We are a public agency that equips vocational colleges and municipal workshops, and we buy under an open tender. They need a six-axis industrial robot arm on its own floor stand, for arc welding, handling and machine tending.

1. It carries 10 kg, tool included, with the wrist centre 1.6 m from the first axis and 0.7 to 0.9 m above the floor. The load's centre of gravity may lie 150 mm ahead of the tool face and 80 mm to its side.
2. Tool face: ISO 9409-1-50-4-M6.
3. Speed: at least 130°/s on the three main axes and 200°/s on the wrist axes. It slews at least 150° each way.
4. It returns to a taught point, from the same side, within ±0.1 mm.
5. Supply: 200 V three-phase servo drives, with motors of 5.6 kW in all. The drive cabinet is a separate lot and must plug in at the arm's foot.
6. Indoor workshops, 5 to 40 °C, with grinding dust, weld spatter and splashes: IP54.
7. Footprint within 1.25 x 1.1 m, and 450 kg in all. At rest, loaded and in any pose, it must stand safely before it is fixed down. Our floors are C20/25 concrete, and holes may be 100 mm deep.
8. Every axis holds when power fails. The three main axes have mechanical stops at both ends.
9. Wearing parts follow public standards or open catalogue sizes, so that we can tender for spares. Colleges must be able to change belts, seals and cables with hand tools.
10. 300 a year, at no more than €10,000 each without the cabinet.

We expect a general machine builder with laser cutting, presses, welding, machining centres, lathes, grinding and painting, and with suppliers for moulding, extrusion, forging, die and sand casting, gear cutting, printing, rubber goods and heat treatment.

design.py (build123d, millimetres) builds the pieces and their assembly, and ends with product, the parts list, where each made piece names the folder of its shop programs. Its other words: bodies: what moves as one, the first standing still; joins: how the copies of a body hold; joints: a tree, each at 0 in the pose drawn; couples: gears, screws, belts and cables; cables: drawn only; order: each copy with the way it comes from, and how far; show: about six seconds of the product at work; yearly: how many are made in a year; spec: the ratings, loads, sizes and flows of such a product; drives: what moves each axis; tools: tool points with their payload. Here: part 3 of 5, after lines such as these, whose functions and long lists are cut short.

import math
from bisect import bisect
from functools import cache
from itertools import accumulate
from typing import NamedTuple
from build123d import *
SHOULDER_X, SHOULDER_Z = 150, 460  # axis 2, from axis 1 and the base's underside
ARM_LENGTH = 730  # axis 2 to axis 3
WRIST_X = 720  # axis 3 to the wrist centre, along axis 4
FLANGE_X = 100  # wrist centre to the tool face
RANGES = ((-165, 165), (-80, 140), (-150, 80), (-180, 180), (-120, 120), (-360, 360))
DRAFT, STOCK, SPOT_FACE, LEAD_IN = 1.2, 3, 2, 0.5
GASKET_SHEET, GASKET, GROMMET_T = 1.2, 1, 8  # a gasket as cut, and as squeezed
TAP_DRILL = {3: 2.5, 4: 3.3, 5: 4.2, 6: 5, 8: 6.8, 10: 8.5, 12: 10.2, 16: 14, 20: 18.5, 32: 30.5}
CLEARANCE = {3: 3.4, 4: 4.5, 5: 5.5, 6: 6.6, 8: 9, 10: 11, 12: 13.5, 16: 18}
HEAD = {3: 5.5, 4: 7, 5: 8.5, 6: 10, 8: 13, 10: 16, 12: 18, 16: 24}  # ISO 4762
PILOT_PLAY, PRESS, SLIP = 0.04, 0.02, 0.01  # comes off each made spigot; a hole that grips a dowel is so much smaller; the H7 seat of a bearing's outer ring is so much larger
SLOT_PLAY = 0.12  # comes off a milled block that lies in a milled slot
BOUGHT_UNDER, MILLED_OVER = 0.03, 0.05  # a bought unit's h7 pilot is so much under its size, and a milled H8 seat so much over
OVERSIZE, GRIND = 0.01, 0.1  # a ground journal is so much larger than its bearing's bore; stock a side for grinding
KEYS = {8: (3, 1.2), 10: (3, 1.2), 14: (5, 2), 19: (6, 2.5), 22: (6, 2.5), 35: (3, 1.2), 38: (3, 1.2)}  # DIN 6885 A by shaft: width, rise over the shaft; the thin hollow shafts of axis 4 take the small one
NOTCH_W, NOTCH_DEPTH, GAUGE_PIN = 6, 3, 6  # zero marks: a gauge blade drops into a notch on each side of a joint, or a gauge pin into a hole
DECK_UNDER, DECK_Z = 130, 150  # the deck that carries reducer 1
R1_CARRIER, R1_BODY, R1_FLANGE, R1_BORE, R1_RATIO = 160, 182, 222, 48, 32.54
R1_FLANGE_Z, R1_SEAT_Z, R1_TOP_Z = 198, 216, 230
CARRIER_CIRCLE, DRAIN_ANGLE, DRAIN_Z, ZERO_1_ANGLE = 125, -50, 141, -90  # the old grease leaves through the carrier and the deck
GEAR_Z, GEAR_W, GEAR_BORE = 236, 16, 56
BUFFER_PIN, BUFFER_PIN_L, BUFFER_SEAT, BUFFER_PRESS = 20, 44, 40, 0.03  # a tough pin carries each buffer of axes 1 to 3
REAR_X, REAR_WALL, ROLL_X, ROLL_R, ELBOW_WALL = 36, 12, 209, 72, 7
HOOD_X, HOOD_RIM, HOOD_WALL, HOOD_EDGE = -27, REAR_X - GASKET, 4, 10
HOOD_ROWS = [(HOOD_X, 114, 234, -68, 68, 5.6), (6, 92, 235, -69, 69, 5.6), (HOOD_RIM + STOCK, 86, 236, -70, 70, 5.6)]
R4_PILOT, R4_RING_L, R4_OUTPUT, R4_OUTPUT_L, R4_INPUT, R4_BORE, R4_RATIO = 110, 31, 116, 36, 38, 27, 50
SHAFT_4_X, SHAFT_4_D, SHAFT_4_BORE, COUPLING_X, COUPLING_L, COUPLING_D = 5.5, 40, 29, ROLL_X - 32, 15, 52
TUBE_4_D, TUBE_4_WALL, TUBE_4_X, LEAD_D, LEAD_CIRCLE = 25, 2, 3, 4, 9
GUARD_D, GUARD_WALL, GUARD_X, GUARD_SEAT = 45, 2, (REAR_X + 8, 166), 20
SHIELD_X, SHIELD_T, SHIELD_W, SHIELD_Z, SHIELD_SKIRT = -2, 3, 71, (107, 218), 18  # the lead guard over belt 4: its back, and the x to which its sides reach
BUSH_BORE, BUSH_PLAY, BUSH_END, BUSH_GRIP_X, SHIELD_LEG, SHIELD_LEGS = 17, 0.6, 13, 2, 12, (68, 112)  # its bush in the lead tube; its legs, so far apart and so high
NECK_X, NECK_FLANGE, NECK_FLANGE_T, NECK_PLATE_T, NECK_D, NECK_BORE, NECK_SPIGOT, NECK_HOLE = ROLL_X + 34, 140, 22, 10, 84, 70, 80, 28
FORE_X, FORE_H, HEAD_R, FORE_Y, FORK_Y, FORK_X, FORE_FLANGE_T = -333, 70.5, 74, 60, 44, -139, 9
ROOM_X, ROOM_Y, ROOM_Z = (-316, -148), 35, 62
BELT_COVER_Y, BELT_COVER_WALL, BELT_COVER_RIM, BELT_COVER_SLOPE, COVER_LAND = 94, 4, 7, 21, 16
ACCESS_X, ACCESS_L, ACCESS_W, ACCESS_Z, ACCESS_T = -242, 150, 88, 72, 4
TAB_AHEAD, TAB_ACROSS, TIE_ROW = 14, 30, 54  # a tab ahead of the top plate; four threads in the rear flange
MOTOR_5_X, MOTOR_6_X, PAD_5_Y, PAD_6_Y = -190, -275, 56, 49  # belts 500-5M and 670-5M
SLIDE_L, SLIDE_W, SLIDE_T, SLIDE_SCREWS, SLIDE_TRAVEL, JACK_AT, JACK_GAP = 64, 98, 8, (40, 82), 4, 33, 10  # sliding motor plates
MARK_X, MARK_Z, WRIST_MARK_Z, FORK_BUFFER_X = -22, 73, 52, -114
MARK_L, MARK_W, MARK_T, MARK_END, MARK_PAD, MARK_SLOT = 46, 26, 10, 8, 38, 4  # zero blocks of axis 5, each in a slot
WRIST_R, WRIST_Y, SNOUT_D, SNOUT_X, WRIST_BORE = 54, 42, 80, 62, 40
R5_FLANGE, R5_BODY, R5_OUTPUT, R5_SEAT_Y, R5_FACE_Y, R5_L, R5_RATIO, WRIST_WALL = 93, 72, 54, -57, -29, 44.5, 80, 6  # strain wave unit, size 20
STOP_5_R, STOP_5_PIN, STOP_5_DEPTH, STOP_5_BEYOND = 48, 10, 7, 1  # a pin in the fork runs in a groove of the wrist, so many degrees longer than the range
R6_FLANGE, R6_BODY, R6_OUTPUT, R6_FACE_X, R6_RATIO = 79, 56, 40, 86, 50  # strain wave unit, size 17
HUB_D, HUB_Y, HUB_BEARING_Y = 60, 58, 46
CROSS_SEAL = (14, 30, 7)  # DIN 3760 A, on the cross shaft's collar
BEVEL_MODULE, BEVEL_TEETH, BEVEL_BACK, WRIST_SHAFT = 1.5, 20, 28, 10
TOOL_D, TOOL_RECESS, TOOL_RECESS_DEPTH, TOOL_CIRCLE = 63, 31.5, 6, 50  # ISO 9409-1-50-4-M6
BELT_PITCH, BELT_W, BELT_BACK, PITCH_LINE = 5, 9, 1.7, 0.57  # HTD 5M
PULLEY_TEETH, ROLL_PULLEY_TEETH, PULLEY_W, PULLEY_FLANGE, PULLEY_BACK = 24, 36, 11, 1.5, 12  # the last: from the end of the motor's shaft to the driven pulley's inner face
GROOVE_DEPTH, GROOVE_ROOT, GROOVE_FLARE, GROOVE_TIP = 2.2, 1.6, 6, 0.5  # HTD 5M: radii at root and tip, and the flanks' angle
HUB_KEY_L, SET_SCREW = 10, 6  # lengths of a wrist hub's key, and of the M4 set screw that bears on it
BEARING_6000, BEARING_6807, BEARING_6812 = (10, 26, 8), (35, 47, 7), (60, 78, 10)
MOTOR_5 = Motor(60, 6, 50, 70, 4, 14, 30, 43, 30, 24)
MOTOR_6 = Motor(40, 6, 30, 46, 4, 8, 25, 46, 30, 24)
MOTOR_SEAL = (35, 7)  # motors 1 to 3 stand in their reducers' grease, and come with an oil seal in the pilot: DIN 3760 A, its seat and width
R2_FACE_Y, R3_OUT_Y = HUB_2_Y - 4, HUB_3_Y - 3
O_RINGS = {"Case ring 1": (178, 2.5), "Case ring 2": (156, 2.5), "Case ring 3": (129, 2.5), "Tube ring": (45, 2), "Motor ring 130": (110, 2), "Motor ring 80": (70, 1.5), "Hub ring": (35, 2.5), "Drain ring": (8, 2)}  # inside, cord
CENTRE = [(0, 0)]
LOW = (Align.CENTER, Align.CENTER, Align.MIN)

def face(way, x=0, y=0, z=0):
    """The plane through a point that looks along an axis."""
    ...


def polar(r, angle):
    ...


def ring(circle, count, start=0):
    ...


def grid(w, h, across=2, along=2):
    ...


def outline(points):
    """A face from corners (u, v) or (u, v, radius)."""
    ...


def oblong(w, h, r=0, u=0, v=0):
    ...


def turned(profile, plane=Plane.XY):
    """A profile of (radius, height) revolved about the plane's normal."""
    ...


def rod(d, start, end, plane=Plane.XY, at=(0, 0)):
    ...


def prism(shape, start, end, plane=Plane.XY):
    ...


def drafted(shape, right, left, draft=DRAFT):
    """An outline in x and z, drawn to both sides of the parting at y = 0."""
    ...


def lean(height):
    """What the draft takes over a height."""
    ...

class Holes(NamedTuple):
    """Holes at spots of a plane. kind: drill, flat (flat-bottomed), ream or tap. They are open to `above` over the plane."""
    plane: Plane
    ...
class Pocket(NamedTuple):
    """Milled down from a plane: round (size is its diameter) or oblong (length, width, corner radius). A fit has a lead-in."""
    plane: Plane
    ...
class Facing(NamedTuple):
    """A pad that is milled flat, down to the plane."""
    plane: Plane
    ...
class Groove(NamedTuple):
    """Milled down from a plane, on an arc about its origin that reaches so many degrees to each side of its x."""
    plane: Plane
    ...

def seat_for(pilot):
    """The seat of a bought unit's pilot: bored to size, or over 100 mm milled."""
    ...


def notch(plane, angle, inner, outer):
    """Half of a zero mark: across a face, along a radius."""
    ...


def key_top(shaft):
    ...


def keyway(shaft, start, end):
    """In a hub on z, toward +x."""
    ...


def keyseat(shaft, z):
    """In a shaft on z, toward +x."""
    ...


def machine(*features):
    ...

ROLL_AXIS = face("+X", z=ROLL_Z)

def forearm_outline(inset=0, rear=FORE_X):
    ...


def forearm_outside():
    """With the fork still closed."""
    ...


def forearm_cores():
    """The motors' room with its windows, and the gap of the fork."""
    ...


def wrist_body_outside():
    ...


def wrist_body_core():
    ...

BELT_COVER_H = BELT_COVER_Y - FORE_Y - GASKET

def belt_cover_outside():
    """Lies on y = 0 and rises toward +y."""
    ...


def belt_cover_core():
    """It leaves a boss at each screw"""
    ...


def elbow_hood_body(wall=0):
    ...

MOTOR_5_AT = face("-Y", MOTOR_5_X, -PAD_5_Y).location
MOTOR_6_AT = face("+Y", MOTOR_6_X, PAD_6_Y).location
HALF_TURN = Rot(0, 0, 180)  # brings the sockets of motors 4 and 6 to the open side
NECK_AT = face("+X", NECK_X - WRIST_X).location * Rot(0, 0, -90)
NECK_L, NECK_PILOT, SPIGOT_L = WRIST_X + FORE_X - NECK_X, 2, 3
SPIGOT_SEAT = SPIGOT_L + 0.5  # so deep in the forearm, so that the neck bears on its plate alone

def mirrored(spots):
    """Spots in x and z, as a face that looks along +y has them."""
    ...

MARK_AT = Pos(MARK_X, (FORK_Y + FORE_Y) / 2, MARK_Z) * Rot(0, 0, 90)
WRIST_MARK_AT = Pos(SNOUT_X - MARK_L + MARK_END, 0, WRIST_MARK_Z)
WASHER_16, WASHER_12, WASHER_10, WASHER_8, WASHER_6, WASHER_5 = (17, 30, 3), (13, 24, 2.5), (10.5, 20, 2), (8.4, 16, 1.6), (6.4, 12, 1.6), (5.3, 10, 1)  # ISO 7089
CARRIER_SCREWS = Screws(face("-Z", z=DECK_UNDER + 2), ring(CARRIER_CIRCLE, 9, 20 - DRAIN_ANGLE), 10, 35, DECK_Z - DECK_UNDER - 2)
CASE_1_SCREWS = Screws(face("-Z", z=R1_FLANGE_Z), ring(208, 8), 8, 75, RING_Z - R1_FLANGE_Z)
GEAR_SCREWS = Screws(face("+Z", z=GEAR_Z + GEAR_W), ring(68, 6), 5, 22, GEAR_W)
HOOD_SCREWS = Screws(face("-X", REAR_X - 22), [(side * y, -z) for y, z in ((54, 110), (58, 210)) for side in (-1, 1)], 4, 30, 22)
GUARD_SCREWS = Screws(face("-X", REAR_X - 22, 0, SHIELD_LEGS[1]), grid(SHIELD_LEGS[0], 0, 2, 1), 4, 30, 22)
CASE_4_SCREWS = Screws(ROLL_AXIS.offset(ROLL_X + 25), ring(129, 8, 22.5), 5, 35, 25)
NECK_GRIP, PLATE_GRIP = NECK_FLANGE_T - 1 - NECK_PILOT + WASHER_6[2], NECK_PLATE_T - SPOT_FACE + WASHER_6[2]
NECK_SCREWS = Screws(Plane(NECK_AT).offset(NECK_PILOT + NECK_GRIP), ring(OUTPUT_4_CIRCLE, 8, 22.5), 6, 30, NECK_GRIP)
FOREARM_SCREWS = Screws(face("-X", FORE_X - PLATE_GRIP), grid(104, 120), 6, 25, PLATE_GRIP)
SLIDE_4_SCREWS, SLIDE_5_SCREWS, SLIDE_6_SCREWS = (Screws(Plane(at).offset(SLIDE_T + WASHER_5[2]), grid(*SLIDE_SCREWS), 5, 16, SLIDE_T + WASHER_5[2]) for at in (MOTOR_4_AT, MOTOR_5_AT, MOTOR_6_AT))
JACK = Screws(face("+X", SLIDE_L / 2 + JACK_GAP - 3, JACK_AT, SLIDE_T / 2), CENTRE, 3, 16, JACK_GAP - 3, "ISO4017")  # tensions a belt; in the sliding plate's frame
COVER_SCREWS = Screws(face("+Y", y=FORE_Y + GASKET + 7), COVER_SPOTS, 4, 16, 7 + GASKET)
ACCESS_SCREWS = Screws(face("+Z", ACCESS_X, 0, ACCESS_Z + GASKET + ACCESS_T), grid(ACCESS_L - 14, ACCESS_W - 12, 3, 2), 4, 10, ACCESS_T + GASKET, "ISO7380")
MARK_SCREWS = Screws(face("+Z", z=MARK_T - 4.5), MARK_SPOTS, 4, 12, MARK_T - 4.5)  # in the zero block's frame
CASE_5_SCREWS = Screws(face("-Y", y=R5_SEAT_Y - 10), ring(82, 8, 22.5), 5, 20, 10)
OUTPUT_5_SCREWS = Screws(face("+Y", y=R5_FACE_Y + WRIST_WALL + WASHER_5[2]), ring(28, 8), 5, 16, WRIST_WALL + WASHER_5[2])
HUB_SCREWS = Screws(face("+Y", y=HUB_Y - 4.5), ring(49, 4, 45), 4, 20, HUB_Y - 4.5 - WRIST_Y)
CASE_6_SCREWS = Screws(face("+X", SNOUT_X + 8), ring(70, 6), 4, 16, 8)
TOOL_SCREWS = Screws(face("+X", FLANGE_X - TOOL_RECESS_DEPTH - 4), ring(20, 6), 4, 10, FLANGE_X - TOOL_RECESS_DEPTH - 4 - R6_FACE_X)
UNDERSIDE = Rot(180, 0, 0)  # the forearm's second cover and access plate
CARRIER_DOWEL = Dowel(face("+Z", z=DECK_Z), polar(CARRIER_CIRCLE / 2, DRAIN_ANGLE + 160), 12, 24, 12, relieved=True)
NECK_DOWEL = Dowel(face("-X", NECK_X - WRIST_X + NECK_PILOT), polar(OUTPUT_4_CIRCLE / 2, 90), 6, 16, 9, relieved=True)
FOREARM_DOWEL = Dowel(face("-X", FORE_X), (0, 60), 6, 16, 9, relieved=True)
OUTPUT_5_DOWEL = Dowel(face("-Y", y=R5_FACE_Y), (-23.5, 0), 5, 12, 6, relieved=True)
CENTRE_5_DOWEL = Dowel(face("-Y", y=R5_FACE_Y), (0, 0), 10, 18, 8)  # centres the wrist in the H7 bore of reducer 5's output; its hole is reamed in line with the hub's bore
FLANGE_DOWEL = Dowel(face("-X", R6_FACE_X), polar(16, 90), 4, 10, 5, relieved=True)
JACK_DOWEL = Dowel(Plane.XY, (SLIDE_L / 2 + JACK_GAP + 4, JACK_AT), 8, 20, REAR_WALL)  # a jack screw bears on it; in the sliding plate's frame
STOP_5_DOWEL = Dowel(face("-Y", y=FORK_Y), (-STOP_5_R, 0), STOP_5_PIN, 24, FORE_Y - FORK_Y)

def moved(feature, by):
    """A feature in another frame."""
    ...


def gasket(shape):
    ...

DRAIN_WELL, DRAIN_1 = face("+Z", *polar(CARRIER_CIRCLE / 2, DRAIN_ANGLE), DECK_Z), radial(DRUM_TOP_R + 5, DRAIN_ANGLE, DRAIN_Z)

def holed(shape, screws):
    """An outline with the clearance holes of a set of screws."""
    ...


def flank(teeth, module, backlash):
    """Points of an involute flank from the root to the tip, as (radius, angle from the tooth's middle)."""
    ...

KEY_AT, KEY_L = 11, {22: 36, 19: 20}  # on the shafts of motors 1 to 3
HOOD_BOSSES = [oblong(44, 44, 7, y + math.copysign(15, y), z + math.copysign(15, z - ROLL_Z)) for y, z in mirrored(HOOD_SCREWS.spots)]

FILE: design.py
@cache
def elbow_hood_room():
    with BuildPart() as part:
        add(elbow_hood_body(HOOD_WALL))
        for boss in HOOD_BOSSES:
            add(prism(boss, HOOD_X, REAR_X + 2 * STOCK, face("+X")), mode=Mode.SUBTRACT)
    return part.part


HOOD_CUTS = {
    "rim": Facing(face("+X", HOOD_RIM, 0, 161), 150, 160),
    "screw seats": HOOD_SCREWS.sunk(REAR_X - HOOD_X - HOOD_SCREWS.grip),
    "screw holes": HOOD_SCREWS.clear(depth=HOOD_SCREWS.grip - GASKET),
}


def make_elbow_hood():
    """Covers the belt of axis 4 and the wrist leads' loop."""
    with BuildPart() as part:
        add(elbow_hood_body())
        add(elbow_hood_room(), mode=Mode.SUBTRACT)
        machine(*HOOD_CUTS.values())
    return part.part


def make_hood_gasket():
    x, low, high, right, left, n = HOOD_ROWS[-1]
    rim = lambda inset: oblong(left - right - 2 * inset, high - low - 2 * inset, 29 - inset, 0, (low + high) / 2)
    window = rim(HOOD_WALL + 2).cut(*HOOD_BOSSES).face()
    return gasket(holed(rim(0), HOOD_SCREWS._replace(spots=mirrored(HOOD_SCREWS.spots))).make_holes([window.outer_wire()]))


# ================================================================ belt drives
def slide_cuts(motor):
    top = Plane.XY.offset(SLIDE_T)
    return {
        "pilot": Pocket(top, motor.pilot, SLIDE_T),
        "motor threads": Holes(top, ring(motor.circle, 4, 45), motor.screw, SLIDE_T, "tap", True),
        "jack thread": JACK._replace(length=JACK.length + SLIDE_TRAVEL / 2).tapped(),
    }


SLIDE_SLOTS = [Pocket(face("+Z", u, v, SLIDE_T), (CLEARANCE[5] + SLIDE_TRAVEL, CLEARANCE[5], CLEARANCE[5] / 2 - 0.1), SLIDE_T) for u, v in grid(*SLIDE_SCREWS)]
SLIDE_OUTLINE = (SLIDE_L, SLIDE_W, 8)


def sliding_plate(motor):
    with BuildPart() as part:
        with BuildSketch():
            RectangleRounded(*SLIDE_OUTLINE)
        extrude(amount=SLIDE_T)
        machine(*slide_cuts(motor).values(), *SLIDE_SLOTS)
    return part.part


def make_motor_plate_60():
    """Carries motor 4 or 5 and slides to tension its belt"""
    return sliding_plate(MOTOR_5)


def make_motor_plate_40():
    """Carries motor 6"""
    return sliding_plate(MOTOR_6)


def pulley_radius(teeth):
    return teeth * BELT_PITCH / (2 * math.pi) - PITCH_LINE


PULLEY_H, PULLEY_RIM = PULLEY_FLANGE + PULLEY_W, 2.5
SET_SCREW_Z = PULLEY_FLANGE + PULLEY_W / 2


def pulley_at(motor):
    """From the motor's face to the inner face of the pulley that it drives."""
    return motor.shaft_l - PULLEY_BACK


def pulley_thread(teeth, bore):
    return Holes(face("+X", pulley_radius(teeth), 0, SET_SCREW_Z), CENTRE, 4, pulley_radius(teeth) - bore / 2 + 0.5, "tap", True)


def groove_side(teeth):
    """One side of the HTD groove that lies on +x, from its root: where the flank starts and ends, and the middle and the end of the tip's radius."""
    r, along, across = pulley_radius(teeth), Vector(*polar(1, GROOVE_FLARE)), Vector(*polar(1, 90 + GROOVE_FLARE))
    foot = Vector(r - GROOVE_DEPTH + GROOVE_ROOT, 0) + across * GROOVE_ROOT
    beside = foot + across * GROOVE_TIP
    centre = beside + along * (math.sqrt((r - GROOVE_TIP) ** 2 - beside.dot(across) ** 2) - beside.dot(along))
    return foot, *(centre + way.normalized() * GROOVE_TIP for way in (-across, centre.normalized() - across, centre))


def pulley_outline(teeth):
    r, upper = pulley_radius(teeth), groove_side(teeth)
    lower, step = [Vector(point.X, -point.Y) for point in upper], 360 / teeth
    pitch = [Edge.make_three_point_arc(*lower[:0:-1]), Edge.make_line(lower[1], lower[0]), Edge.make_three_point_arc(lower[0], (r - GROOVE_DEPTH, 0), upper[0]), Edge.make_line(*upper[:2]), Edge.make_three_point_arc(*upper[1:]),
             Edge.make_three_point_arc(upper[3], polar(r, step / 2), lower[3].rotate(Axis.Z, step))]
    return Face(Wire([edge.rotate(Axis.Z, k * step) for k in range(teeth) for edge in pitch]))


def pulley(teeth, bore):
    """HTD 5M, keyed, with one flange: the two pulleys of a belt face opposite ways"""
    with BuildPart() as part:
        Cylinder(pulley_radius(teeth) + PULLEY_RIM, PULLEY_FLANGE, align=LOW)
        extrude(pulley_outline(teeth), PULLEY_H, dir=(0, 0, 1))
        machine(Pocket(Plane.XY.offset(PULLEY_H), bore, PULLEY_H, True), pulley_thread(teeth, bore))
        add(keyway(bore, 0, PULLEY_H), mode=Mode.SUBTRACT)
    return part.part


def make_pulley_14():
    return pulley(PULLEY_TEETH, MOTOR_5.shaft)


def make_pulley_10():
    return pulley(PULLEY_TEETH, WRIST_SHAFT)


def make_pulley_8():
    return pulley(PULLEY_TEETH, MOTOR_6.shaft)


def make_roll_pulley():
    return pulley(ROLL_PULLEY_TEETH, BEARING_6807[0])


# ================================================================ axis 4
SHAFT_4_SHOULDER, SHAFT_4_L = REAR_X + BEARING_6807[2] - SHAFT_4_X, COUPLING_X + COUPLING_L - SHAFT_4_X
JOURNAL_4, PULLEY_SEAT_4 = BEARING_6807[0] + OVERSIZE, BEARING_6807[0] - 2 * PILOT_PLAY
SHAFT_4_PROFILE = [(PULLEY_SEAT_4 / 2 - LEAD_IN, 0), (PULLEY_SEAT_4 / 2, LEAD_IN), (PULLEY_SEAT_4 / 2, PULLEY_H + 2), (JOURNAL_4 / 2, PULLEY_H + 3), (JOURNAL_4 / 2, SHAFT_4_SHOULDER), (SHAFT_4_D / 2 - 1, SHAFT_4_SHOULDER), (SHAFT_4_D / 2 - 1, SHAFT_4_L - COUPLING_L - 10), (COUPLING_D / 2, SHAFT_4_L - COUPLING_L - 3), (COUPLING_D / 2, SHAFT_4_L)]
SHAFT_4_CUTS = {
    "socket": Pocket(Plane.XY.offset(SHAFT_4_L), R4_INPUT, COUPLING_L, True),
    "keyseat": keyseat(BEARING_6807[0], PULLEY_H / 2),
    "key slot": Pocket(face("+X", COUPLING_D / 2, 0, SHAFT_4_L - 5), (KEYS[R4_INPUT][0], COUPLING_L + 3, KEYS[R4_INPUT][0] / 2 - 0.1), (COUPLING_D - R4_INPUT) / 2 + 0.5),
    "set screw thread": Holes(face("-X", -COUPLING_D / 2, 0, SHAFT_4_L - COUPLING_L / 2), CENTRE, 4, (COUPLING_D - R4_INPUT) / 2 + 0.5, "tap", True),
}


def make_roll_shaft():
    """Hollow; from the pulley under the hood to the wave generator of reducer 4"""
    with BuildPart() as part:
        add(turned([(SHAFT_4_BORE / 2, 0), *SHAFT_4_PROFILE, (SHAFT_4_BORE / 2, SHAFT_4_L)]))
        machine(*SHAFT_4_CUTS.values())
    return part.part


TUBE_4_L = ROLL_X + R4_OUTPUT_L - TUBE_4_X


def tube(d, wall, length):
    with BuildPart() as part:
        with BuildSketch():
            Circle(d / 2)
            Circle(d / 2 - wall, mode=Mode.SUBTRACT)
        extrude(amount=length)
    return part.part


def make_lead_tube():
    """Turns with the forearm and keeps its leads off the fast shaft"""
    return tube(TUBE_4_D, TUBE_4_WALL, TUBE_4_L)


def make_shaft_guard():
    """Stands still round the fast shaft and keeps the elbow's leads off it"""
    return tube(GUARD_D, GUARD_WALL, GUARD_X[1] - GUARD_X[0])


def make_lead_guard():
    """Stands still between belt 4 and the wrist leads. Its bush lines the mouth of the turning lead tube and holds the grommet that grips the leads, so that no twist reaches their loop"""
    back, bush, (low, high) = SHIELD_X + SHIELD_T, (TUBE_4_D - 2 * TUBE_4_WALL - BUSH_PLAY) / 2, SHIELD_Z
    with BuildPart() as part:
        with BuildSketch(face("+X", SHIELD_X, 0, (low + high) / 2)):
            Rectangle(SHIELD_W, high - low)
        extrude(amount=SHIELD_SKIRT - SHIELD_X)
        with BuildSketch(face("+X", back, 0, (low + high) / 2)):
            Rectangle(SHIELD_W - 2 * SHIELD_T, high - low)
        extrude(amount=SHIELD_SKIRT - back, mode=Mode.SUBTRACT)
        with BuildSketch(face("+X", SHIELD_X, 0, SHIELD_LEGS[1])):
            with Locations(*GUARD_SCREWS.spots):
                Circle(SHIELD_LEG / 2)
        extrude(amount=REAR_X - SHIELD_X)
        add(turned([(0, back), (bush, back), (bush, BUSH_END - LEAD_IN), (bush - LEAD_IN, BUSH_END), (0, BUSH_END)], ROLL_AXIS))
        add(turned([(0, SHIELD_X), (BUSH_BORE / 2 + 2, SHIELD_X), (BUSH_BORE / 2, SHIELD_X + 2), (BUSH_BORE / 2, BUSH_END), (0, BUSH_END)], ROLL_AXIS), mode=Mode.SUBTRACT)
        machine(GUARD_SCREWS.sunk(REAR_X - SHIELD_X - GUARD_SCREWS.grip), GUARD_SCREWS.clear())
    return part.part


SPIGOT_R, NECK_TOP, PLATE_CORNER_R = (NECK_SPIGOT - PILOT_PLAY) / 2, NECK_L + SPIGOT_L, 95
NECK_FRONT = [(SPIGOT_R - LEAD_IN, NECK_TOP), (SPIGOT_R, NECK_TOP - LEAD_IN), (SPIGOT_R, NECK_L), (PLATE_CORNER_R, NECK_L)]
NECK_OWN, PLATE_OWN = (moved(screws, NECK_AT.inverse()) for screws in (NECK_SCREWS, FOREARM_SCREWS))
NECK_WASHER_Z = NECK_PILOT + NECK_GRIP - WASHER_6[2]
NECK_CUTS = {
    "rear face": Facing(face("-Z"), NECK_FLANGE + 4, NECK_FLANGE + 4, STOCK + 1),
    "pilot": Pocket(face("-Z"), seat_for(R4_OUTPUT), NECK_PILOT, True),
    "reducer pin hole": moved(NECK_DOWEL, NECK_AT.inverse()).tight(),
    "zero notch": notch(face("-Z"), 180, R4_OUTPUT / 2 + 3, NECK_FLANGE / 2 + 4),
    "flange holes": Holes(face("-Z", z=NECK_PILOT), mirrored(NECK_OWN.spots), CLEARANCE[NECK_OWN.m], NECK_WASHER_Z - NECK_PILOT + 3, through=True),
    "plate screw seats": PLATE_OWN.seat(WASHER_6),
    "plate holes": PLATE_OWN.clear(),
    "driver holes": Holes(face("+Z", z=NECK_L), NECK_OWN.spots, WASHER_6[1] + 1, NECK_L - NECK_WASHER_Z, "flat"),  # through the plate, and on to seat the flange's screws
    "forearm pin hole": moved(FOREARM_DOWEL, NECK_AT.inverse()).loose("ream", NECK_PLATE_T + 1),
}


@cache
def neck_outside():
    """As cast, along z: a round flange for reducer 4, and a plate as large as the forearm's end."""
    r, rear, front = NECK_D / 2, NECK_FLANGE_T - 0.5, NECK_L - NECK_PLATE_T + 1.5
    slab = lambda width, start, end, half: Part() + drafted(oblong(width, end - start, 0, 0, (start + end) / 2), half, half)
    with BuildPart() as part:
        add(rod(NECK_FLANGE, -2 * STOCK, NECK_L) & slab(2 * NECK_FLANGE, -STOCK - 1, NECK_FLANGE_T + 1, NECK_FLANGE / 2 + 1))
        add(slab(2 * FORE_H + 1, NECK_L - NECK_PLATE_T, NECK_L + STOCK + 1, FORE_Y))
        add(turned([(0, 0), (r + 5, 0), (r + 5, rear), (r, rear, 4), (r, front, 4), (r + 5, front), (r + 5, NECK_L), (0, NECK_L)]))
        add(rod(NECK_SPIGOT + 2 * STOCK, NECK_L, NECK_TOP + 2 * STOCK) & slab(2 * NECK_FLANGE, 0, NECK_TOP + STOCK, FORE_Y))
    return part.part


def make_neck():
    with BuildPart() as part:
        add(neck_outside())
        add(rod(NECK_BORE, -2 * STOCK, NECK_TOP + 2 * STOCK), mode=Mode.SUBTRACT)
        add(turned([(0, NECK_TOP), *NECK_FRONT, (PLATE_CORNER_R, NECK_TOP + 2 * STOCK), (0, NECK_TOP + 2 * STOCK)]), mode=Mode.SUBTRACT)
        machine(*NECK_CUTS.values())
    return part.part


# ================================================================ forearm
def slide_pocket(at, pad, ahead):
    """ahead: how far it reaches past the plate, toward the wrist."""
    return Pocket(Plane(at * Pos(ahead / 2 - 3, 0, FORE_Y - pad)), (SLIDE_L + ahead + 6, SLIDE_W + 6, 9), FORE_Y - pad)


SIDE_FACE = Facing(face("+Y", (FORE_X + HEAD_R) / 2, FORE_Y), HEAD_R - FORE_X + 10, 2 * HEAD_R + 10)
ACCESS_FACE = Facing(face("+Z", ACCESS_X + TAB_AHEAD / 2, 0, ACCESS_Z), ACCESS_L + TAB_AHEAD + 12, ACCESS_W + 10)
ACCESS_WINDOW = Pocket(face("+Z", ACCESS_X, 0, ACCESS_Z), (ACCESS_L - 30, ACCESS_W - 28, 11), ACCESS_Z - ROOM_Z + 1)
FORK_BUFFER = face("+Y", FORK_BUFFER_X, -FORK_Y)
FOREARM_CUTS = {
    "left face": SIDE_FACE,
    "motor 6 pocket": slide_pocket(MOTOR_6_AT, PAD_6_Y, JACK_GAP),
    "motor 6 threads": SLIDE_6_SCREWS.tapped(),
    "bearing seat": Pocket(face("+Y", y=FORE_Y), BEARING_6812[1] + SLIP, FORE_Y - FORK_Y + 1, True),  # the outer ring floats in it: reducer 5 alone locates the wrist
    "stop pin hole": Holes(face("+Y", y=FORE_Y), [STOP_5_DOWEL.spot], STOP_5_PIN - PRESS, STOP_5_DOWEL.depth, "ream", True),
    "left cover threads": COVER_SCREWS.tapped(),
    "right face": moved(SIDE_FACE, UNDERSIDE),
    "motor 5 pocket": slide_pocket(MOTOR_5_AT, PAD_5_Y, JACK_GAP + 12),
    "motor 5 threads": SLIDE_5_SCREWS.tapped(),
    "jack pin hole": moved(JACK_DOWEL, MOTOR_5_AT).tight(),
    "reducer flange seat": Pocket(face("-Y", y=-FORE_Y), R5_FLANGE + 2, FORE_Y + R5_SEAT_Y),
    "reducer pilot": Pocket(face("-Y", y=R5_SEAT_Y), R5_BODY, -R5_SEAT_Y - FORK_Y + 1, True),
    "reducer threads": CASE_5_SCREWS.tapped(-R5_SEAT_Y - FORK_Y),
    "right cover threads": moved(COVER_SCREWS, UNDERSIDE).tapped(),
    "buffer thread": Holes(face("-Y", FORK_BUFFER_X, -FORE_Y), CENTRE, 6, FORE_Y - FORK_Y, "tap", True),
    "top face": ACCESS_FACE,
    "top window": ACCESS_WINDOW,
    "top threads": ACCESS_SCREWS.tapped(),
    "tie threads": Holes(face("+Z", FORE_X + FORE_FLANGE_T / 2, 0, FORE_H), grid(0, TIE_ROW, 1, 4), 4, 7, "tap", above=1),
    "mark slot": Pocket(face("+Z", MARK_X, (FORK_Y + FORE_Y) / 2, MARK_Z + MARK_SLOT), (MARK_W, 36, 7), MARK_SLOT),
    "mark threads": moved(MARK_SCREWS, MARK_AT).tapped(),
    "bottom face": moved(ACCESS_FACE, UNDERSIDE),
    "bottom window": moved(ACCESS_WINDOW, UNDERSIDE),
    "bottom threads": moved(ACCESS_SCREWS, UNDERSIDE).tapped(),
    "rear face": Facing(face("-X", FORE_X), 2 * FORE_Y + 10, 2 * FORE_H + 6),
    "neck pilot": Pocket(face("-X", FORE_X), NECK_SPIGOT, SPIGOT_SEAT, True),
    "lead hole": Pocket(face("-X", FORE_X + SPIGOT_SEAT), NECK_HOLE, ROOM_X[0] - FORE_X - SPIGOT_SEAT + 1),
    "neck threads": FOREARM_SCREWS.tapped(),
    "neck pin hole": FOREARM_DOWEL.tight(),
}


def make_forearm():
    with BuildPart() as part:
        add(forearm_outside())
        for core in forearm_cores():
            add(core, mode=Mode.SUBTRACT)
        machine(*FOREARM_CUTS.values())
    return part.part


COVER_OWN = moved(COVER_SCREWS, Pos(0, -FORE_Y - GASKET, 0))
COVER_CUTS = {
    "rim": Facing(face("-Y", (FORE_X + HEAD_R) / 2), SIDE_FACE.length, SIDE_FACE.width),
    "screw seats": COVER_OWN.sunk(BELT_COVER_H - 7),
    "screw holes": COVER_OWN.clear(depth=7),
}


def make_belt_cover():
    with BuildPart() as part:
        add(belt_cover_outside())
        add(belt_cover_core(), mode=Mode.SUBTRACT)
        machine(*COVER_CUTS.values())
    return part.part


def make_cover_gasket():
    return gasket(holed(forearm_outline(lean(FORE_Y)), COVER_SCREWS).make_holes([forearm_outline(COVER_LAND).outer_wire()]))


ACCESS_THREADS = Holes(Plane.XY.offset(ACCESS_T), grid(60, 0, 2, 1), 4, ACCESS_T, "tap", True)  # for a user's cable clamp


def make_access_plate():
    with BuildPart() as part:
        extrude(holed(oblong(ACCESS_L, ACCESS_W, 6), ACCESS_SCREWS), ACCESS_T)
        machine(ACCESS_THREADS)
    return part.part


def make_access_gasket():
    """Whole, so that it closes the plate's spare threads too"""
    return gasket(holed(oblong(ACCESS_L, ACCESS_W, 6), ACCESS_SCREWS))


MARK_OUTLINE = (MARK_L, MARK_W - SLOT_PLAY, 4)
MARK_CUTS = [MARK_SCREWS.sunk(MARK_T - MARK_SCREWS.grip), MARK_SCREWS.clear(), Holes(face("+Z", MARK_L - 2 * MARK_END, 0, MARK_T), CENTRE, GAUGE_PIN, MARK_T, "ream", True)]


def make_zero_block():
    """One on the fork, one on the wrist: the fitter's gauge with two pins drops into both when axis 5 is at zero."""
    with BuildPart() as part:
        with BuildSketch():
            with Locations((MARK_L / 2 - MARK_END, 0)):
                RectangleRounded(*MARK_OUTLINE)
        extrude(amount=MARK_T)
        machine(*MARK_CUTS)
    return part.part


# ================================================================ wrist
R5_NOSE = 3  # the output stands so far into its seat, clear of the wall
R6_DEPTH = 24
GREASE_6 = [Plane(Pos(0, y) * Rot(0, angle, 0) * Pos(0, 0, WRIST_R - 1)) for y, angle in ((-12, 165), (18, 205))]  # inlet and outlet of the mitre pair's chamber
WRIST_CUTS = {
    "right face": Facing(face("-Y", y=-WRIST_Y), 2 * WRIST_R + 4, 2 * WRIST_R + 4),
    "reducer 5 recess": Pocket(face("-Y", y=-WRIST_Y), R5_BODY + 4, WRIST_Y + R5_FACE_Y - R5_NOSE),
    "output seat": Pocket(face("-Y", y=R5_FACE_Y - R5_NOSE), R5_OUTPUT + 1, R5_NOSE),
    "output pin hole": OUTPUT_5_DOWEL.tight(),
    "left face": Facing(face("+Y", y=WRIST_Y), 2 * WRIST_R + 4, 2 * WRIST_R + 4),
    "hub bore": Pocket(face("+Y", y=WRIST_Y), WRIST_BORE, WRIST_Y - R5_FACE_Y - WRIST_WALL, True),
    "centre pin hole": Holes(face("+Y", y=R5_FACE_Y + WRIST_WALL), CENTRE, CENTRE_5_DOWEL.d - PRESS, WRIST_WALL, "ream", True),
    "output screw holes": OUTPUT_5_SCREWS.clear(),
    "hub threads": HUB_SCREWS.tapped(),
    "stop groove": Groove(Plane(face("+Y", y=WRIST_Y).location * HALF_TURN), STOP_5_R, RANGES[4][1] + STOP_5_BEYOND, STOP_5_PIN + 2, STOP_5_DEPTH),
    "snout face": Facing(face("+X", SNOUT_X, 0, 8), SNOUT_D + 4, SNOUT_D + 22, 4),
    "reducer 6 pilot": Pocket(face("+X", SNOUT_X), R6_BODY, R6_DEPTH, True),
    "gear bore": Pocket(face("+X", SNOUT_X - R6_DEPTH), WRIST_BORE - 4, SNOUT_X - R6_DEPTH - 6),
    "reducer 6 threads": CASE_6_SCREWS.tapped(),
    "zero notch": notch(face("+X", SNOUT_X), -90, R6_BODY / 2 + 4, SNOUT_D / 2 + 4),
    "mark slot": Pocket(Plane(WRIST_MARK_AT * Pos(30 - MARK_END, 0, MARK_SLOT)), (60, MARK_W, 3.5), MARK_SLOT),
    "mark threads": moved(MARK_SCREWS, WRIST_MARK_AT).tapped(),
}
WRIST_PORTS = [hole for port in GREASE_6 for hole in (Holes(port, CENTRE, TAP_DRILL[8], WRIST_R - WRIST_BORE / 2, through=True), Holes(port, CENTRE, 8, 12, "tap", above=1))]


def make_wrist_body():
    with BuildPart() as part:
        add(wrist_body_outside())
        add(wrist_body_core(), mode=Mode.SUBTRACT)
        machine(*WRIST_CUTS.values(), *WRIST_PORTS)
    return part.part

HUB_L, HUB_PILOT_L = HUB_Y - BEVEL_BACK, WRIST_Y - BEVEL_BACK
HUB_LIP_Z, HUB_PILOT_R, HUB_R = HUB_BEARING_Y + BEARING_6812[2] - BEVEL_BACK, (WRIST_BORE - PILOT_PLAY) / 2, (HUB_D + OVERSIZE) / 2
HUB_PROFILE = [(HUB_PILOT_R - LEAD_IN, 0), (HUB_PILOT_R, LEAD_IN), (HUB_PILOT_R, HUB_PILOT_L), (HUB_R - LEAD_IN, HUB_PILOT_L), (HUB_R, HUB_PILOT_L + LEAD_IN), (HUB_R, HUB_LIP_Z), (HUB_D / 2 + 2, HUB_LIP_Z), (HUB_D / 2 + 2, HUB_L)]
HUB_BORE, HUB_SEAL_Z = 20, HUB_L - CROSS_SEAL[2]
CROSS_BEARING_Z = HUB_SEAL_Z - 1 - BEARING_6000[2]  # of the outer bearing, which lies behind the seal
HUB_SEATS = [Pocket(face("-Z"), BEARING_6000[1] + SLIP, BEARING_6000[2], True), Pocket(face("+Z", z=HUB_SEAL_Z - 1), BEARING_6000[1] + SLIP, BEARING_6000[2], True)]
HUB_SEAL_SEAT = Pocket(face("+Z", z=HUB_L), CROSS_SEAL[1], CROSS_SEAL[2] + 1, True)
HUB_OWN = HUB_SCREWS.flat(Plane.XY.offset(HUB_PILOT_L + HUB_SCREWS.grip))
HUB_HOLES = [HUB_OWN.sunk(HUB_L - HUB_PILOT_L - HUB_SCREWS.grip), HUB_OWN.clear()]


def make_wrist_hub():
    """The wrist's left trunnion; it also carries the cross shaft of axis 6"""
    with BuildPart() as part:
        add(turned([(HUB_BORE / 2, 0), *HUB_PROFILE, (HUB_BORE / 2, HUB_L)]))
        machine(*HUB_SEATS, HUB_SEAL_SEAT, *HUB_HOLES)
    return part.part


BEVEL_TOE, BEVEL_SCREW_AT, COLLAR_D = 10, 22.5, 14
CROSS_L, CROSS_R = PAD_6_Y + pulley_at(MOTOR_6) + PULLEY_H - BEVEL_TOE, (WRIST_SHAFT - 0.01) / 2
COLLAR_Z = (BEVEL_BACK + HUB_SEAL_Z - 1 - BEVEL_TOE, PAD_6_Y + pulley_at(MOTOR_6) - BEVEL_TOE)
CROSS_JOURNAL, JOURNAL_Z = (WRIST_SHAFT + OVERSIZE) / 2, BEVEL_BACK - BEVEL_TOE
CROSS_PROFILE = [(CROSS_R - LEAD_IN, 0), (CROSS_R, LEAD_IN), (CROSS_R, JOURNAL_Z), (CROSS_JOURNAL, JOURNAL_Z + LEAD_IN), (CROSS_JOURNAL, COLLAR_Z[0]), (COLLAR_D / 2, COLLAR_Z[0]), (COLLAR_D / 2, COLLAR_Z[1] - 3), (COLLAR_D / 2 - 1, COLLAR_Z[1]), (CROSS_R, COLLAR_Z[1]), (CROSS_R, CROSS_L - LEAD_IN), (CROSS_R - LEAD_IN, CROSS_L)]
CROSS_KEYSEATS = [keyseat(WRIST_SHAFT, z) for z in (JOURNAL_Z - PULLEY_H / 2, COLLAR_Z[1] + PULLEY_H / 2)]


def make_cross_shaft():
    """From the pulley of axis 6 to its bevel pair"""
    with BuildPart() as part:
        add(turned([(0, 0), *CROSS_PROFILE, (0, CROSS_L)]))
        machine(*CROSS_KEYSEATS)
    return part.part


TOOL_PILOT = 2
TOOL_T = FLANGE_X - R6_FACE_X + TOOL_PILOT
TOOL_FACE = Plane.XY.offset(TOOL_T)
TOOL_PROFILE = [(TOOL_D / 2 - LEAD_IN, TOOL_T), (TOOL_D / 2, TOOL_T - LEAD_IN), (TOOL_D / 2, 0)]
TOOL_SEATS = [Pocket(TOOL_FACE, TOOL_RECESS, TOOL_RECESS_DEPTH, True), Pocket(face("-Z"), R6_OUTPUT, TOOL_PILOT, True)]
TOOL_OWN = TOOL_SCREWS.flat(Plane.XY.offset(TOOL_PILOT + TOOL_SCREWS.grip))
TOOL_HOLES = [TOOL_OWN.sunk(4), TOOL_OWN.clear(), Holes(TOOL_FACE, ring(TOOL_CIRCLE, 4, 45), 6, TOOL_T, "tap", True), Holes(TOOL_FACE, [(0, TOOL_CIRCLE / 2)], 6, 8, "ream")]
TOOL_AT = face("+X", FLANGE_X - TOOL_T).location
TOOL_BACK = {"pin hole": moved(FLANGE_DOWEL, TOOL_AT.inverse()).tight(), "zero notch": notch(face("-Z"), 90, R6_OUTPUT / 2 + 3, TOOL_D / 2 + 4)}


def make_tool_flange():
    """Its face is ISO 9409-1-50-4-M6"""
    with BuildPart() as part:
        add(turned([(0, TOOL_T), *TOOL_PROFILE, (0, 0)]))
        machine(*TOOL_SEATS, *TOOL_HOLES, *TOOL_BACK.values())
    return part.part


# ================================================================ bought units, to catalogue sizes
RUN = 0.05  # drawn round the parts of a unit that turn


def ring_groove(name, z):
    """On a spigot."""
    inside, cord = O_RINGS[name]
    return turned([(r, z + side * 0.75 * cord) for r, side in ((inside / 2, -1), (inside / 2 + cord, -1), (inside / 2 + cord, 1), (inside / 2, 1))])


def make_o_ring(name):
    inside, cord = O_RINGS[name]
    with BuildPart() as part:
        Torus((inside + cord) / 2, cord / 2)
    return part.part


def spigot(d, start, end):
    """Profile points of an h7 pilot from its root to its chamfered end."""
    r, way = (d - BOUGHT_UNDER) / 2, math.copysign(LEAD_IN, end - start)
    return [(r, start), (r, end - way), (r - LEAD_IN, end)]


def fitted_key(shaft, start, end):
    """As it comes in a bought unit's shaft on z, toward +x."""
    width = KEYS[shaft][0]
    return prism(oblong(width, width - 0.02, 0, key_top(shaft) - width / 2), start, end)


def make_shaft_key():
    width = KEYS[WRIST_SHAFT][0]
    with BuildPart() as part:
        with BuildSketch():
            SlotOverall(HUB_KEY_L, width, rotation=90)
        extrude(amount=-width)
    return part.part


def octagon(across):
    return outline(ring(across / math.cos(math.pi / 8), 8, 22.5))


def pilot_height(motor):
    return {130: 6, 80: 4}.get(motor.frame, 3)


def motor_sockets(motor):
    """The mouths of the power-and-brake socket and of the encoder socket, each with its thread's size and length. The two differ, so that their plugs can't be swapped."""
    power, signal = {130: ((28, 16), (17, 12)), 80: ((17, 12), (8, 6))}.get(motor.frame, ((10, 6), (8, 6)))
    brake_z = -motor.stator_l - motor.brake_l / 2
    return [(face("+Y", 0, motor.frame / 2 - 1 + power[1], brake_z), *power), (face("+Y", 0, encoder_d(motor) / 2 + 1 + signal[1], brake_z - (motor.brake_l + motor.encoder_l) / 2), *signal)]


def encoder_d(motor):
    return {130: 88, 80: 62, 60: 50, 40: 36}[motor.frame]


def rotor_d(motor):
    return motor.frame / 2


def make_motor_stator(motor):
    """Flange, housing and winding; the face is at z = 0 and the shaft points to +z."""
    with BuildPart() as part:
        with BuildSketch():
            RectangleRounded(motor.frame, motor.frame, motor.frame / 12)
            with Locations(*ring(motor.circle, 4, 45)):
                Circle(CLEARANCE[motor.screw] / 2, mode=Mode.SUBTRACT)
        extrude(amount=-motor.flange)
        extrude(octagon(motor.frame - 2), motor.stator_l, dir=(0, 0, -1))
        add(turned([(0, 0), *spigot(motor.pilot, 0, pilot_height(motor)), (0, pilot_height(motor))]))
        add(rod(rotor_d(motor) + 1, -motor.flange - 4, 6 - motor.stator_l), mode=Mode.SUBTRACT)
        add(rod(motor.shaft + 2 * RUN, -motor.stator_l, 10), mode=Mode.SUBTRACT)
        if end_tapped(motor):
            machine(Pocket(Plane.XY.offset(pilot_height(motor)), *MOTOR_SEAL))
        if motor.frame > 100:  # cooling ribs
            with BuildSketch(Plane.XY.offset(-motor.flange - 8)):
                with PolarLocations(motor.frame / 2 - 1, 4):
                    with GridLocations(0, 10, 1, 5):
                        Rectangle(4, 5)
            extrude(amount=motor.flange + 14 - motor.stator_l, mode=Mode.SUBTRACT)
    return part.part


def make_motor_brake(motor):
    """24 V, spring-applied."""
    mouth, d, length = motor_sockets(motor)[0]
    rear = -motor.stator_l - motor.brake_l
    with BuildPart() as part:
        extrude(Pos(0, 0, rear) * octagon(motor.frame - 2), motor.brake_l, dir=(0, 0, 1))
        chamfer(part.edges().group_by(Axis.Z)[0], motor.frame / 30)
        if motor.frame > 100:  # the heads of its tie screws
            add([rod(HEAD[5], rear - 5, rear, at=spot) for spot in ring(encoder_d(motor) + 20, 4, 45)])
        add(rod(d, -length - 2, 0, mouth))
        add(rod(rotor_d(motor) + 1, rear + motor.brake_l / 2 - 2.5, rear + motor.brake_l / 2 + 2.5), mode=Mode.SUBTRACT)
        add(rod(motor.shaft + 2 * RUN, rear, -motor.stator_l), mode=Mode.SUBTRACT)
    return part.part


def make_motor_encoder(motor):
    """17-bit, multi-turn, under its cap."""
    mouth, d, length = motor_sockets(motor)[1]
    front, r = -motor.stator_l - motor.brake_l, encoder_d(motor) / 2
    with BuildPart() as part:
        add(turned([(0, front - 12), (motor.shaft / 2 + RUN, front - 12), (motor.shaft / 2 + RUN, front), (r, front), (r, front - motor.encoder_l, r / 10), (0, front - motor.encoder_l)]))
        add(prism(oblong(d + 4, d + 4, 1), -length - r / 3, -length, mouth))
        add(rod(d, -length - 2, 0, mouth))
    return part.part


def end_tapped(motor):
    return motor.shaft > 14


SHAFT_THREAD, SMALL_KEY = 18, (15, 1)  # M6 in the end of a large motor's shaft; where a small one's key starts and ends, from the shaft's end


def make_motor_rotor(motor):
    """Shaft, magnets and brake disc; its key lies toward +x."""
    r, brake = (motor.shaft - 0.01) / 2, -motor.stator_l - motor.brake_l / 2
    with BuildPart() as part:
        add(turned([(0, motor.shaft_l), (r - LEAD_IN, motor.shaft_l), (r, motor.shaft_l - LEAD_IN), (r, brake - motor.brake_l / 2 - 11), (0, brake - motor.brake_l / 2 - 11)]))
        add(rod(rotor_d(motor), -motor.flange - 4.1, 6.1 - motor.stator_l))
        add(rod(rotor_d(motor), brake - 2, brake + 2))
        add(fitted_key(motor.shaft, *((KEY_AT, KEY_AT + KEY_L[motor.shaft]) if end_tapped(motor) else (motor.shaft_l - back for back in SMALL_KEY))))
        if end_tapped(motor):
            add(rod(6, motor.shaft_l - SHAFT_THREAD, motor.shaft_l), mode=Mode.SUBTRACT)
    return part.part


PLUGS = {"Power plug": (28, 14, 36, 46, 52), "Encoder plug": (17, 10, 22, 48, 0), "Elbow plug": (17, 10, 22, 34, 24), "Lead plug": (10, 5, 14, 13, 14), "Signal plug": (8, 5, 12, 13, 14), "Wrist plug": (17, 10, 22, 48, 18)}  # thread, its depth, body, height, length of the angled outlet


def plug_outlet(name):
    """Where its lead leaves, and which way."""
    d, deep, body, high, out = PLUGS[name]
    return ((out, 0, high - deep - 0.36 * body), (1, 0, 0)) if out else ((0, 0, high - deep), (0, 0, 1))


def make_plug(name):
    """Keyed, with a coupling nut; z = 0 is the socket's mouth."""
    d, deep, body, high, out = PLUGS[name]
    with BuildPart() as part:
        add(turned([(0, -deep), (body / 2, -deep), (body / 2, 0.4 * high - deep), (0.42 * body, 0.45 * high - deep), (0.42 * body, high - deep, body / 8), (0, high - deep)]))
        if out:
            add(rod(0.66 * body, 0, out, face("+X", z=plug_outlet(name)[0][2])))
        add(rod(d, -deep, 0), mode=Mode.SUBTRACT)
    return part.part


def plug_at(motor, socket, turn):
    return motor_sockets(motor)[socket][0].location * Rot(0, 0, turn)


def pits(screws, by=Location()):
    threads = moved(screws, by).tapped()
    return threads._replace(kind="flat")


R1_INPUT_Z, R1_INPUT_D, R1_RACE_D, R1_LID_Z = 200, 80, 92, R1_TOP_Z - 5


def make_reducer_1_case():
    """Open to the spur gears' grease above it."""
    with BuildPart() as part:
        inner, neck = R1_CARRIER / 2 + RUN, R1_INPUT_D / 2 + RUN
        add(turned([(inner, DECK_Z + 6), (R1_BODY / 2, DECK_Z + 6), (R1_BODY / 2, R1_FLANGE_Z), (R1_FLANGE / 2, R1_FLANGE_Z), (R1_FLANGE / 2, R1_SEAT_Z), *spigot(R1_BODY, R1_SEAT_Z, R1_TOP_Z), (neck, R1_TOP_Z), (neck, R1_LID_Z), (inner, R1_LID_Z)]))
        add(ring_groove("Case ring 1", R1_SEAT_Z + 7), mode=Mode.SUBTRACT)
        machine(CASE_1_SCREWS.clear(depth=R1_SEAT_Z - R1_FLANGE_Z), Holes(face("+Z", z=R1_TOP_Z), ring(CARRIER_CIRCLE, 3), 20, R1_TOP_Z - R1_LID_Z, through=True))
    return part.part


def make_reducer_1_carrier():
    with BuildPart() as part:
        top, seat = R1_LID_Z - RUN, R1_RACE_D / 2 + RUN
        add(turned([(R1_BORE / 2 + LEAD_IN, DECK_Z), (R1_BORE / 2, DECK_Z + 1.5), (R1_BORE / 2, R1_INPUT_Z), (seat, R1_INPUT_Z), (seat, top), *spigot(R1_CARRIER, top, DECK_Z)]))
        add(turned([(CARRIER_CIRCLE / 2 + r, z) for r, z in ((-10, top), (10, top), (10, top - 3), (-10, top - 3))]), mode=Mode.SUBTRACT)
        add(rod(TAP_DRILL[8], 0, top - DECK_Z, DRAIN_WELL), mode=Mode.SUBTRACT)
        machine(pits(CARRIER_SCREWS), CARRIER_DOWEL.loose())
    return part.part


def make_reducer_1_input():
    with BuildPart() as part:
        add(turned([(R1_BORE / 2, R1_INPUT_Z + RUN), (R1_RACE_D / 2, R1_INPUT_Z + RUN), (R1_RACE_D / 2, R1_LID_Z - RUN), (R1_INPUT_D / 2, R1_LID_Z - RUN), (R1_INPUT_D / 2, GEAR_Z), *spigot(GEAR_BORE, GEAR_Z, GEAR_Z + 8), (R1_BORE / 2, GEAR_Z + 8)]))
        machine(pits(GEAR_SCREWS))
    return part.part


# A cycloidal reducer's own frame: the output face at z = 0, looking along +z.
REDUCER_2_AT, REDUCER_3_AT = face("-Y", SHOULDER_X, R2_FACE_Y, SHOULDER_Z).location, face("-Y", y=R3_OUT_Y).location
OUTPUT_2_AT, OUTPUT_3_AT = face("-Y", y=R2_FACE_Y).location, face("-Y", 0, R3_OUT_Y, ARM_LENGTH).location
SUN_D = 24


def make_cycloid_case(size, screws, seal):
    inner, r = size.output / 2 + RUN, size.body / 2
    with BuildPart() as part:
        add(turned([(inner, -6), (r, -6), (r, -size.flange_at), (size.flange / 2, -size.flange_at), (size.flange / 2, -size.seat_at), *spigot(size.body, -size.seat_at, -size.body_to), (inner, -size.body_to)]))
        add(ring_groove(seal, -size.seat_at - 7), mode=Mode.SUBTRACT)
        machine(screws.flat(Plane.XY.offset(-size.flange_at)).clear())
    return part.part


def make_cycloid_output(size, screws, dowel, at):
    with BuildPart() as part:
        add(turned([(SUN_D / 2 + RUN, -size.length), *spigot(size.output, -size.length, 0), (SUN_D / 2 + RUN, 0)]))
        machine(pits(screws.flat()), moved(dowel, at.inverse()).loose())
    return part.part


def make_cycloid_input(size, motor, screw):
    """The reducer's input gear, bored for the motor's shaft and key."""
    floor, mouth = motor.shaft_l - size.to_motor, 8 - size.to_motor
    sleeve, shoulder = motor.shaft / 2 + 7, floor + 5
    with BuildPart() as part:
        add(turned([(0, floor + screw.grip), (SUN_D / 2, floor + screw.grip), (SUN_D / 2, shoulder), (sleeve, shoulder), (sleeve, mouth), (motor.shaft / 2, mouth), (motor.shaft / 2, floor), (0, floor)]))
        add(keyway(motor.shaft, mouth, floor), mode=Mode.SUBTRACT)
        machine(screw.flat(Plane.XY.offset(floor + screw.grip)).clear())
    return part.part


# Strain wave units: each is built on its own axis, along z, at its distance from its link's origin.
R4_FACE_X, R4_CUP = ROLL_X + R4_OUTPUT_L, 14
R4_ON_FOREARM = face("+X", -WRIST_X).location


def make_reducer_4_case():
    r, front = ROLL_R, ROLL_X + R4_RING_L
    with BuildPart() as part:
        add(turned([(R4_OUTPUT / 2 + RUN, front), (r - 1, front), (r, front - 1), (r, ROLL_X + 1), (r - 1, ROLL_X), *spigot(R4_PILOT, ROLL_X, ROLL_X - 12), (R4_INPUT / 2 + RUN, ROLL_X - 12), (R4_INPUT / 2 + RUN, ROLL_X - 4), (46, ROLL_X - 4), (46, R4_FACE_X - R4_CUP - 8), (R4_OUTPUT / 2 + RUN, R4_FACE_X - R4_CUP - 8)]))
        screws = moved(CASE_4_SCREWS, ROLL_AXIS.location.inverse())
        machine(screws.clear(), screws.sunk(R4_RING_L - screws.grip))
    return part.part


def make_reducer_4_output():
    back = R4_FACE_X - R4_CUP - 8 + RUN
    with BuildPart() as part:
        add(turned([(TUBE_4_D / 2 + 0.04, back), *spigot(R4_OUTPUT, back, R4_FACE_X), (TUBE_4_D / 2 + 0.04, R4_FACE_X)]))
        machine(pits(NECK_SCREWS, R4_ON_FOREARM.inverse()), moved(NECK_DOWEL, R4_ON_FOREARM.inverse()).loose())
    return part.part


def make_reducer_4_input():
    front = R4_FACE_X - R4_CUP - 8.5
    with BuildPart() as part:
        add(turned([(R4_BORE / 2, front), (45, front), (45, ROLL_X - 3.9), *spigot(R4_INPUT, ROLL_X - 3.9, COUPLING_X), (R4_BORE / 2, COUPLING_X)]))
        add(fitted_key(R4_INPUT, COUPLING_X + (COUPLING_L - HUB_KEY_L) / 2, COUPLING_X + (COUPLING_L + HUB_KEY_L) / 2))
    return part.part


def wave_input(generator, front, back, collar, end):
    """Wave generator and keyed input shaft, which runs toward -z."""
    with BuildPart() as part:
        add(turned([(0, front), (generator / 2, front), (generator / 2, back), (COLLAR_D / 2, back), (COLLAR_D / 2, collar), (CROSS_R, collar), (CROSS_R, end + LEAD_IN), (CROSS_R - LEAD_IN, end), (0, end)]))
        add(fitted_key(WRIST_SHAFT, collar - (PULLEY_H + HUB_KEY_L) / 2, collar - (PULLEY_H - HUB_KEY_L) / 2))
    return part.part


R5_AT = face("+Y").location
R5_BACK, R5_CUP = R5_FACE_Y - R5_L, R5_FACE_Y - 14


def make_reducer_5_case():
    flange, front, hole = R5_SEAT_Y - CASE_5_SCREWS.grip, R5_FACE_Y - R5_NOSE - 2, COLLAR_D / 2 + RUN
    with BuildPart() as part:
        add(turned([(hole, R5_BACK), (25, R5_BACK), (25, flange), (R5_FLANGE / 2, flange), (R5_FLANGE / 2, R5_SEAT_Y), *spigot(R5_BODY, R5_SEAT_Y, front), (R5_OUTPUT / 2 + RUN, front), (R5_OUTPUT / 2 + RUN, R5_CUP - RUN), (25, R5_CUP - RUN), (25, R5_SEAT_Y), (hole, R5_SEAT_Y)]))
        machine(moved(CASE_5_SCREWS, R5_AT.inverse()).clear())
    return part.part


def make_reducer_5_output():
    with BuildPart() as part:
        add(turned([(0, R5_CUP), *spigot(R5_OUTPUT, R5_CUP, R5_FACE_Y), (0, R5_FACE_Y)]))
        machine(pits(OUTPUT_5_SCREWS, R5_AT.inverse()), *(moved(pin, R5_AT.inverse()).loose() for pin in (OUTPUT_5_DOWEL, CENTRE_5_DOWEL)))
    return part.part


def make_reducer_5_input():
    pulley = -PAD_5_Y - pulley_at(MOTOR_5)
    return wave_input(49, R5_CUP - 0.5, R5_SEAT_Y + 0.1, pulley, pulley - PULLEY_H)


R6_AT = face("+X").location
R6_BACK, R6_CUP = SNOUT_X - R6_DEPTH + 2, R6_FACE_X - 16


def make_reducer_6_case():
    flange, front, hole = SNOUT_X + CASE_6_SCREWS.grip, R6_FACE_X - TOOL_PILOT - 1, COLLAR_D / 2 + RUN
    with BuildPart() as part:
        add(turned([(R6_OUTPUT / 2 + RUN, R6_CUP - RUN), (R6_OUTPUT / 2 + RUN, front), (30.5, front), (30.5, flange), (R6_FLANGE / 2, flange), (R6_FLANGE / 2, SNOUT_X), *spigot(R6_BODY, SNOUT_X, R6_BACK), (hole, R6_BACK), (hole, SNOUT_X - 4), (18, SNOUT_X - 4), (18, R6_CUP - RUN)]))
        machine(moved(CASE_6_SCREWS, R6_AT.inverse()).clear())
    return part.part


def make_reducer_6_output():
    with BuildPart() as part:
        add(turned([(0, R6_CUP), *spigot(R6_OUTPUT, R6_CUP, R6_FACE_X), (0, R6_FACE_X)]))
        machine(pits(TOOL_SCREWS, R6_AT.inverse()), moved(FLANGE_DOWEL, R6_AT.inverse()).loose())
    return part.part


def make_reducer_6_input():
    return wave_input(35, R6_CUP - 0.5, SNOUT_X - 3.9, BEVEL_BACK, BEVEL_TOE)


BEVEL_HUB = 24


def make_mitre_gear():
    """Its cone's apex is the origin; a tooth, the keyway and the set screw lie toward +x."""
    pitch, virtual, toe = BEVEL_MODULE * BEVEL_TEETH / 2, BEVEL_TEETH * math.sqrt(2), 0.7
    side = flank(virtual, BEVEL_MODULE, 0.1)
    rise = lambda along: (along - pitch * math.sqrt(2)) / math.sqrt(2)
    heel = [Vector(pitch + rise(u), v, pitch - rise(u)) for u, v in [polar(side[0][0] - 0.5, -side[0][1]), *(polar(r, -a) for r, a in side), *(polar(r, a) for r, a in side[::-1]), polar(side[0][0] - 0.5, side[0][1])]]
    tooth = Solid.make_loft([Wire.make_polygon([point * size for point in heel]) for size in (0.99, toe + 0.01)], ruled=True)
    root = (pitch + rise(side[0][0]), pitch - rise(side[0][0]))
    with BuildPart() as part:
        add(turned([(WRIST_SHAFT / 2, toe * root[1]), (toe * root[0], toe * root[1]), root, (BEVEL_HUB / 2, root[1] + root[0] - BEVEL_HUB / 2), (BEVEL_HUB / 2, BEVEL_BACK - 1), (COLLAR_D / 2, BEVEL_BACK - 1), (COLLAR_D / 2, BEVEL_BACK), (WRIST_SHAFT / 2, BEVEL_BACK)]))
        with PolarLocations(0, BEVEL_TEETH):
            add(tooth)
        add(rod(4, 0, BEVEL_HUB, face("+X", z=BEVEL_SCREW_AT)), mode=Mode.SUBTRACT)
        add(keyway(WRIST_SHAFT, 0, BEVEL_BACK), mode=Mode.SUBTRACT)
    return part.part


def make_belt(centres, teeth=PULLEY_TEETH):
    """From the motor's pulley at the origin to the driven one on +x; its teeth are left plain"""
    def loop(grown):
        a, b = pulley_radius(PULLEY_TEETH) + grown, pulley_radius(teeth) + grown
        slant = 90 + math.degrees(math.asin((b - a) / centres))
        (au, av), (bu, bv) = polar(a, slant), polar(b, slant)
        return Wire([Edge.make_three_point_arc((au, av), (-a, 0), (au, -av)), Edge.make_line((au, -av), (centres + bu, -bv)), Edge.make_three_point_arc((centres + bu, -bv), (centres + b, 0), (centres + bu, bv)), Edge.make_line((centres + bu, bv), (au, av))])
    with BuildPart() as part:
        extrude(Face(loop(BELT_BACK), [loop(0.02)]), BELT_W, dir=(0, 0, 1))
    return part.part


def make_bearing_ring(size, outer):
    bore, outside, width = size
    race, gap, seat = bore / 2 + (outside - bore) * 0.16, RUN * outer, (outside if outer else bore) / 2
    track = [(race + gap, 0), *((race + gap + rise, width / 2 + side * (width / 4 + gap)) for rise, side in ((0, -1), (1, -1), (1, 1), (0, 1))), (race + gap, width)]
    with BuildPart() as part:
        add(turned([(seat, 0), *track, (seat, width)]))
        chamfer(part.edges().filter_by(GeomType.CIRCLE).group_by(SortBy.RADIUS)[-1 if outer else 0], 0.3)
    return part.part


def make_shaft_seal(shaft, seat, width):
    """Its rubber jacket is 0.25 over its size; the side at z = 0 faces the grease."""
    r, jacket = shaft / 2, (seat + 0.25) / 2
    with BuildPart() as part:
        add(turned([(jacket, 0), (jacket, width), (r + 1, width), (r + 1, 4), (r - 0.2, 2), (r + 1, 0.8), (r + 2.5, 0.8), (r + 2.5, width - 2), (seat / 2 - 2, width - 2), (seat / 2 - 2, 0)]))
    return part.part


def seal_at(motor):
    """Flush with the pilot, its lip toward the grease."""
    return Pos(0, 0, pilot_height(motor)) * Rot(180, 0, 0)


def make_buffer(d, high, m, stud):
    with BuildPart() as part:
        add(turned([(0, -stud), (m / 2, -stud), (m / 2, 0), (d / 2, 0), (d / 2, high, d / 8), (0, high)]))
    return part.part


def make_buffer_bush(d, high):
    with BuildPart() as part:
        add(turned([(BUFFER_PIN / 2 - 0.2, 0), (d / 2, 0), (d / 2, high, d / 8), (BUFFER_PIN / 2 - 0.2, high)]))
    return part.part
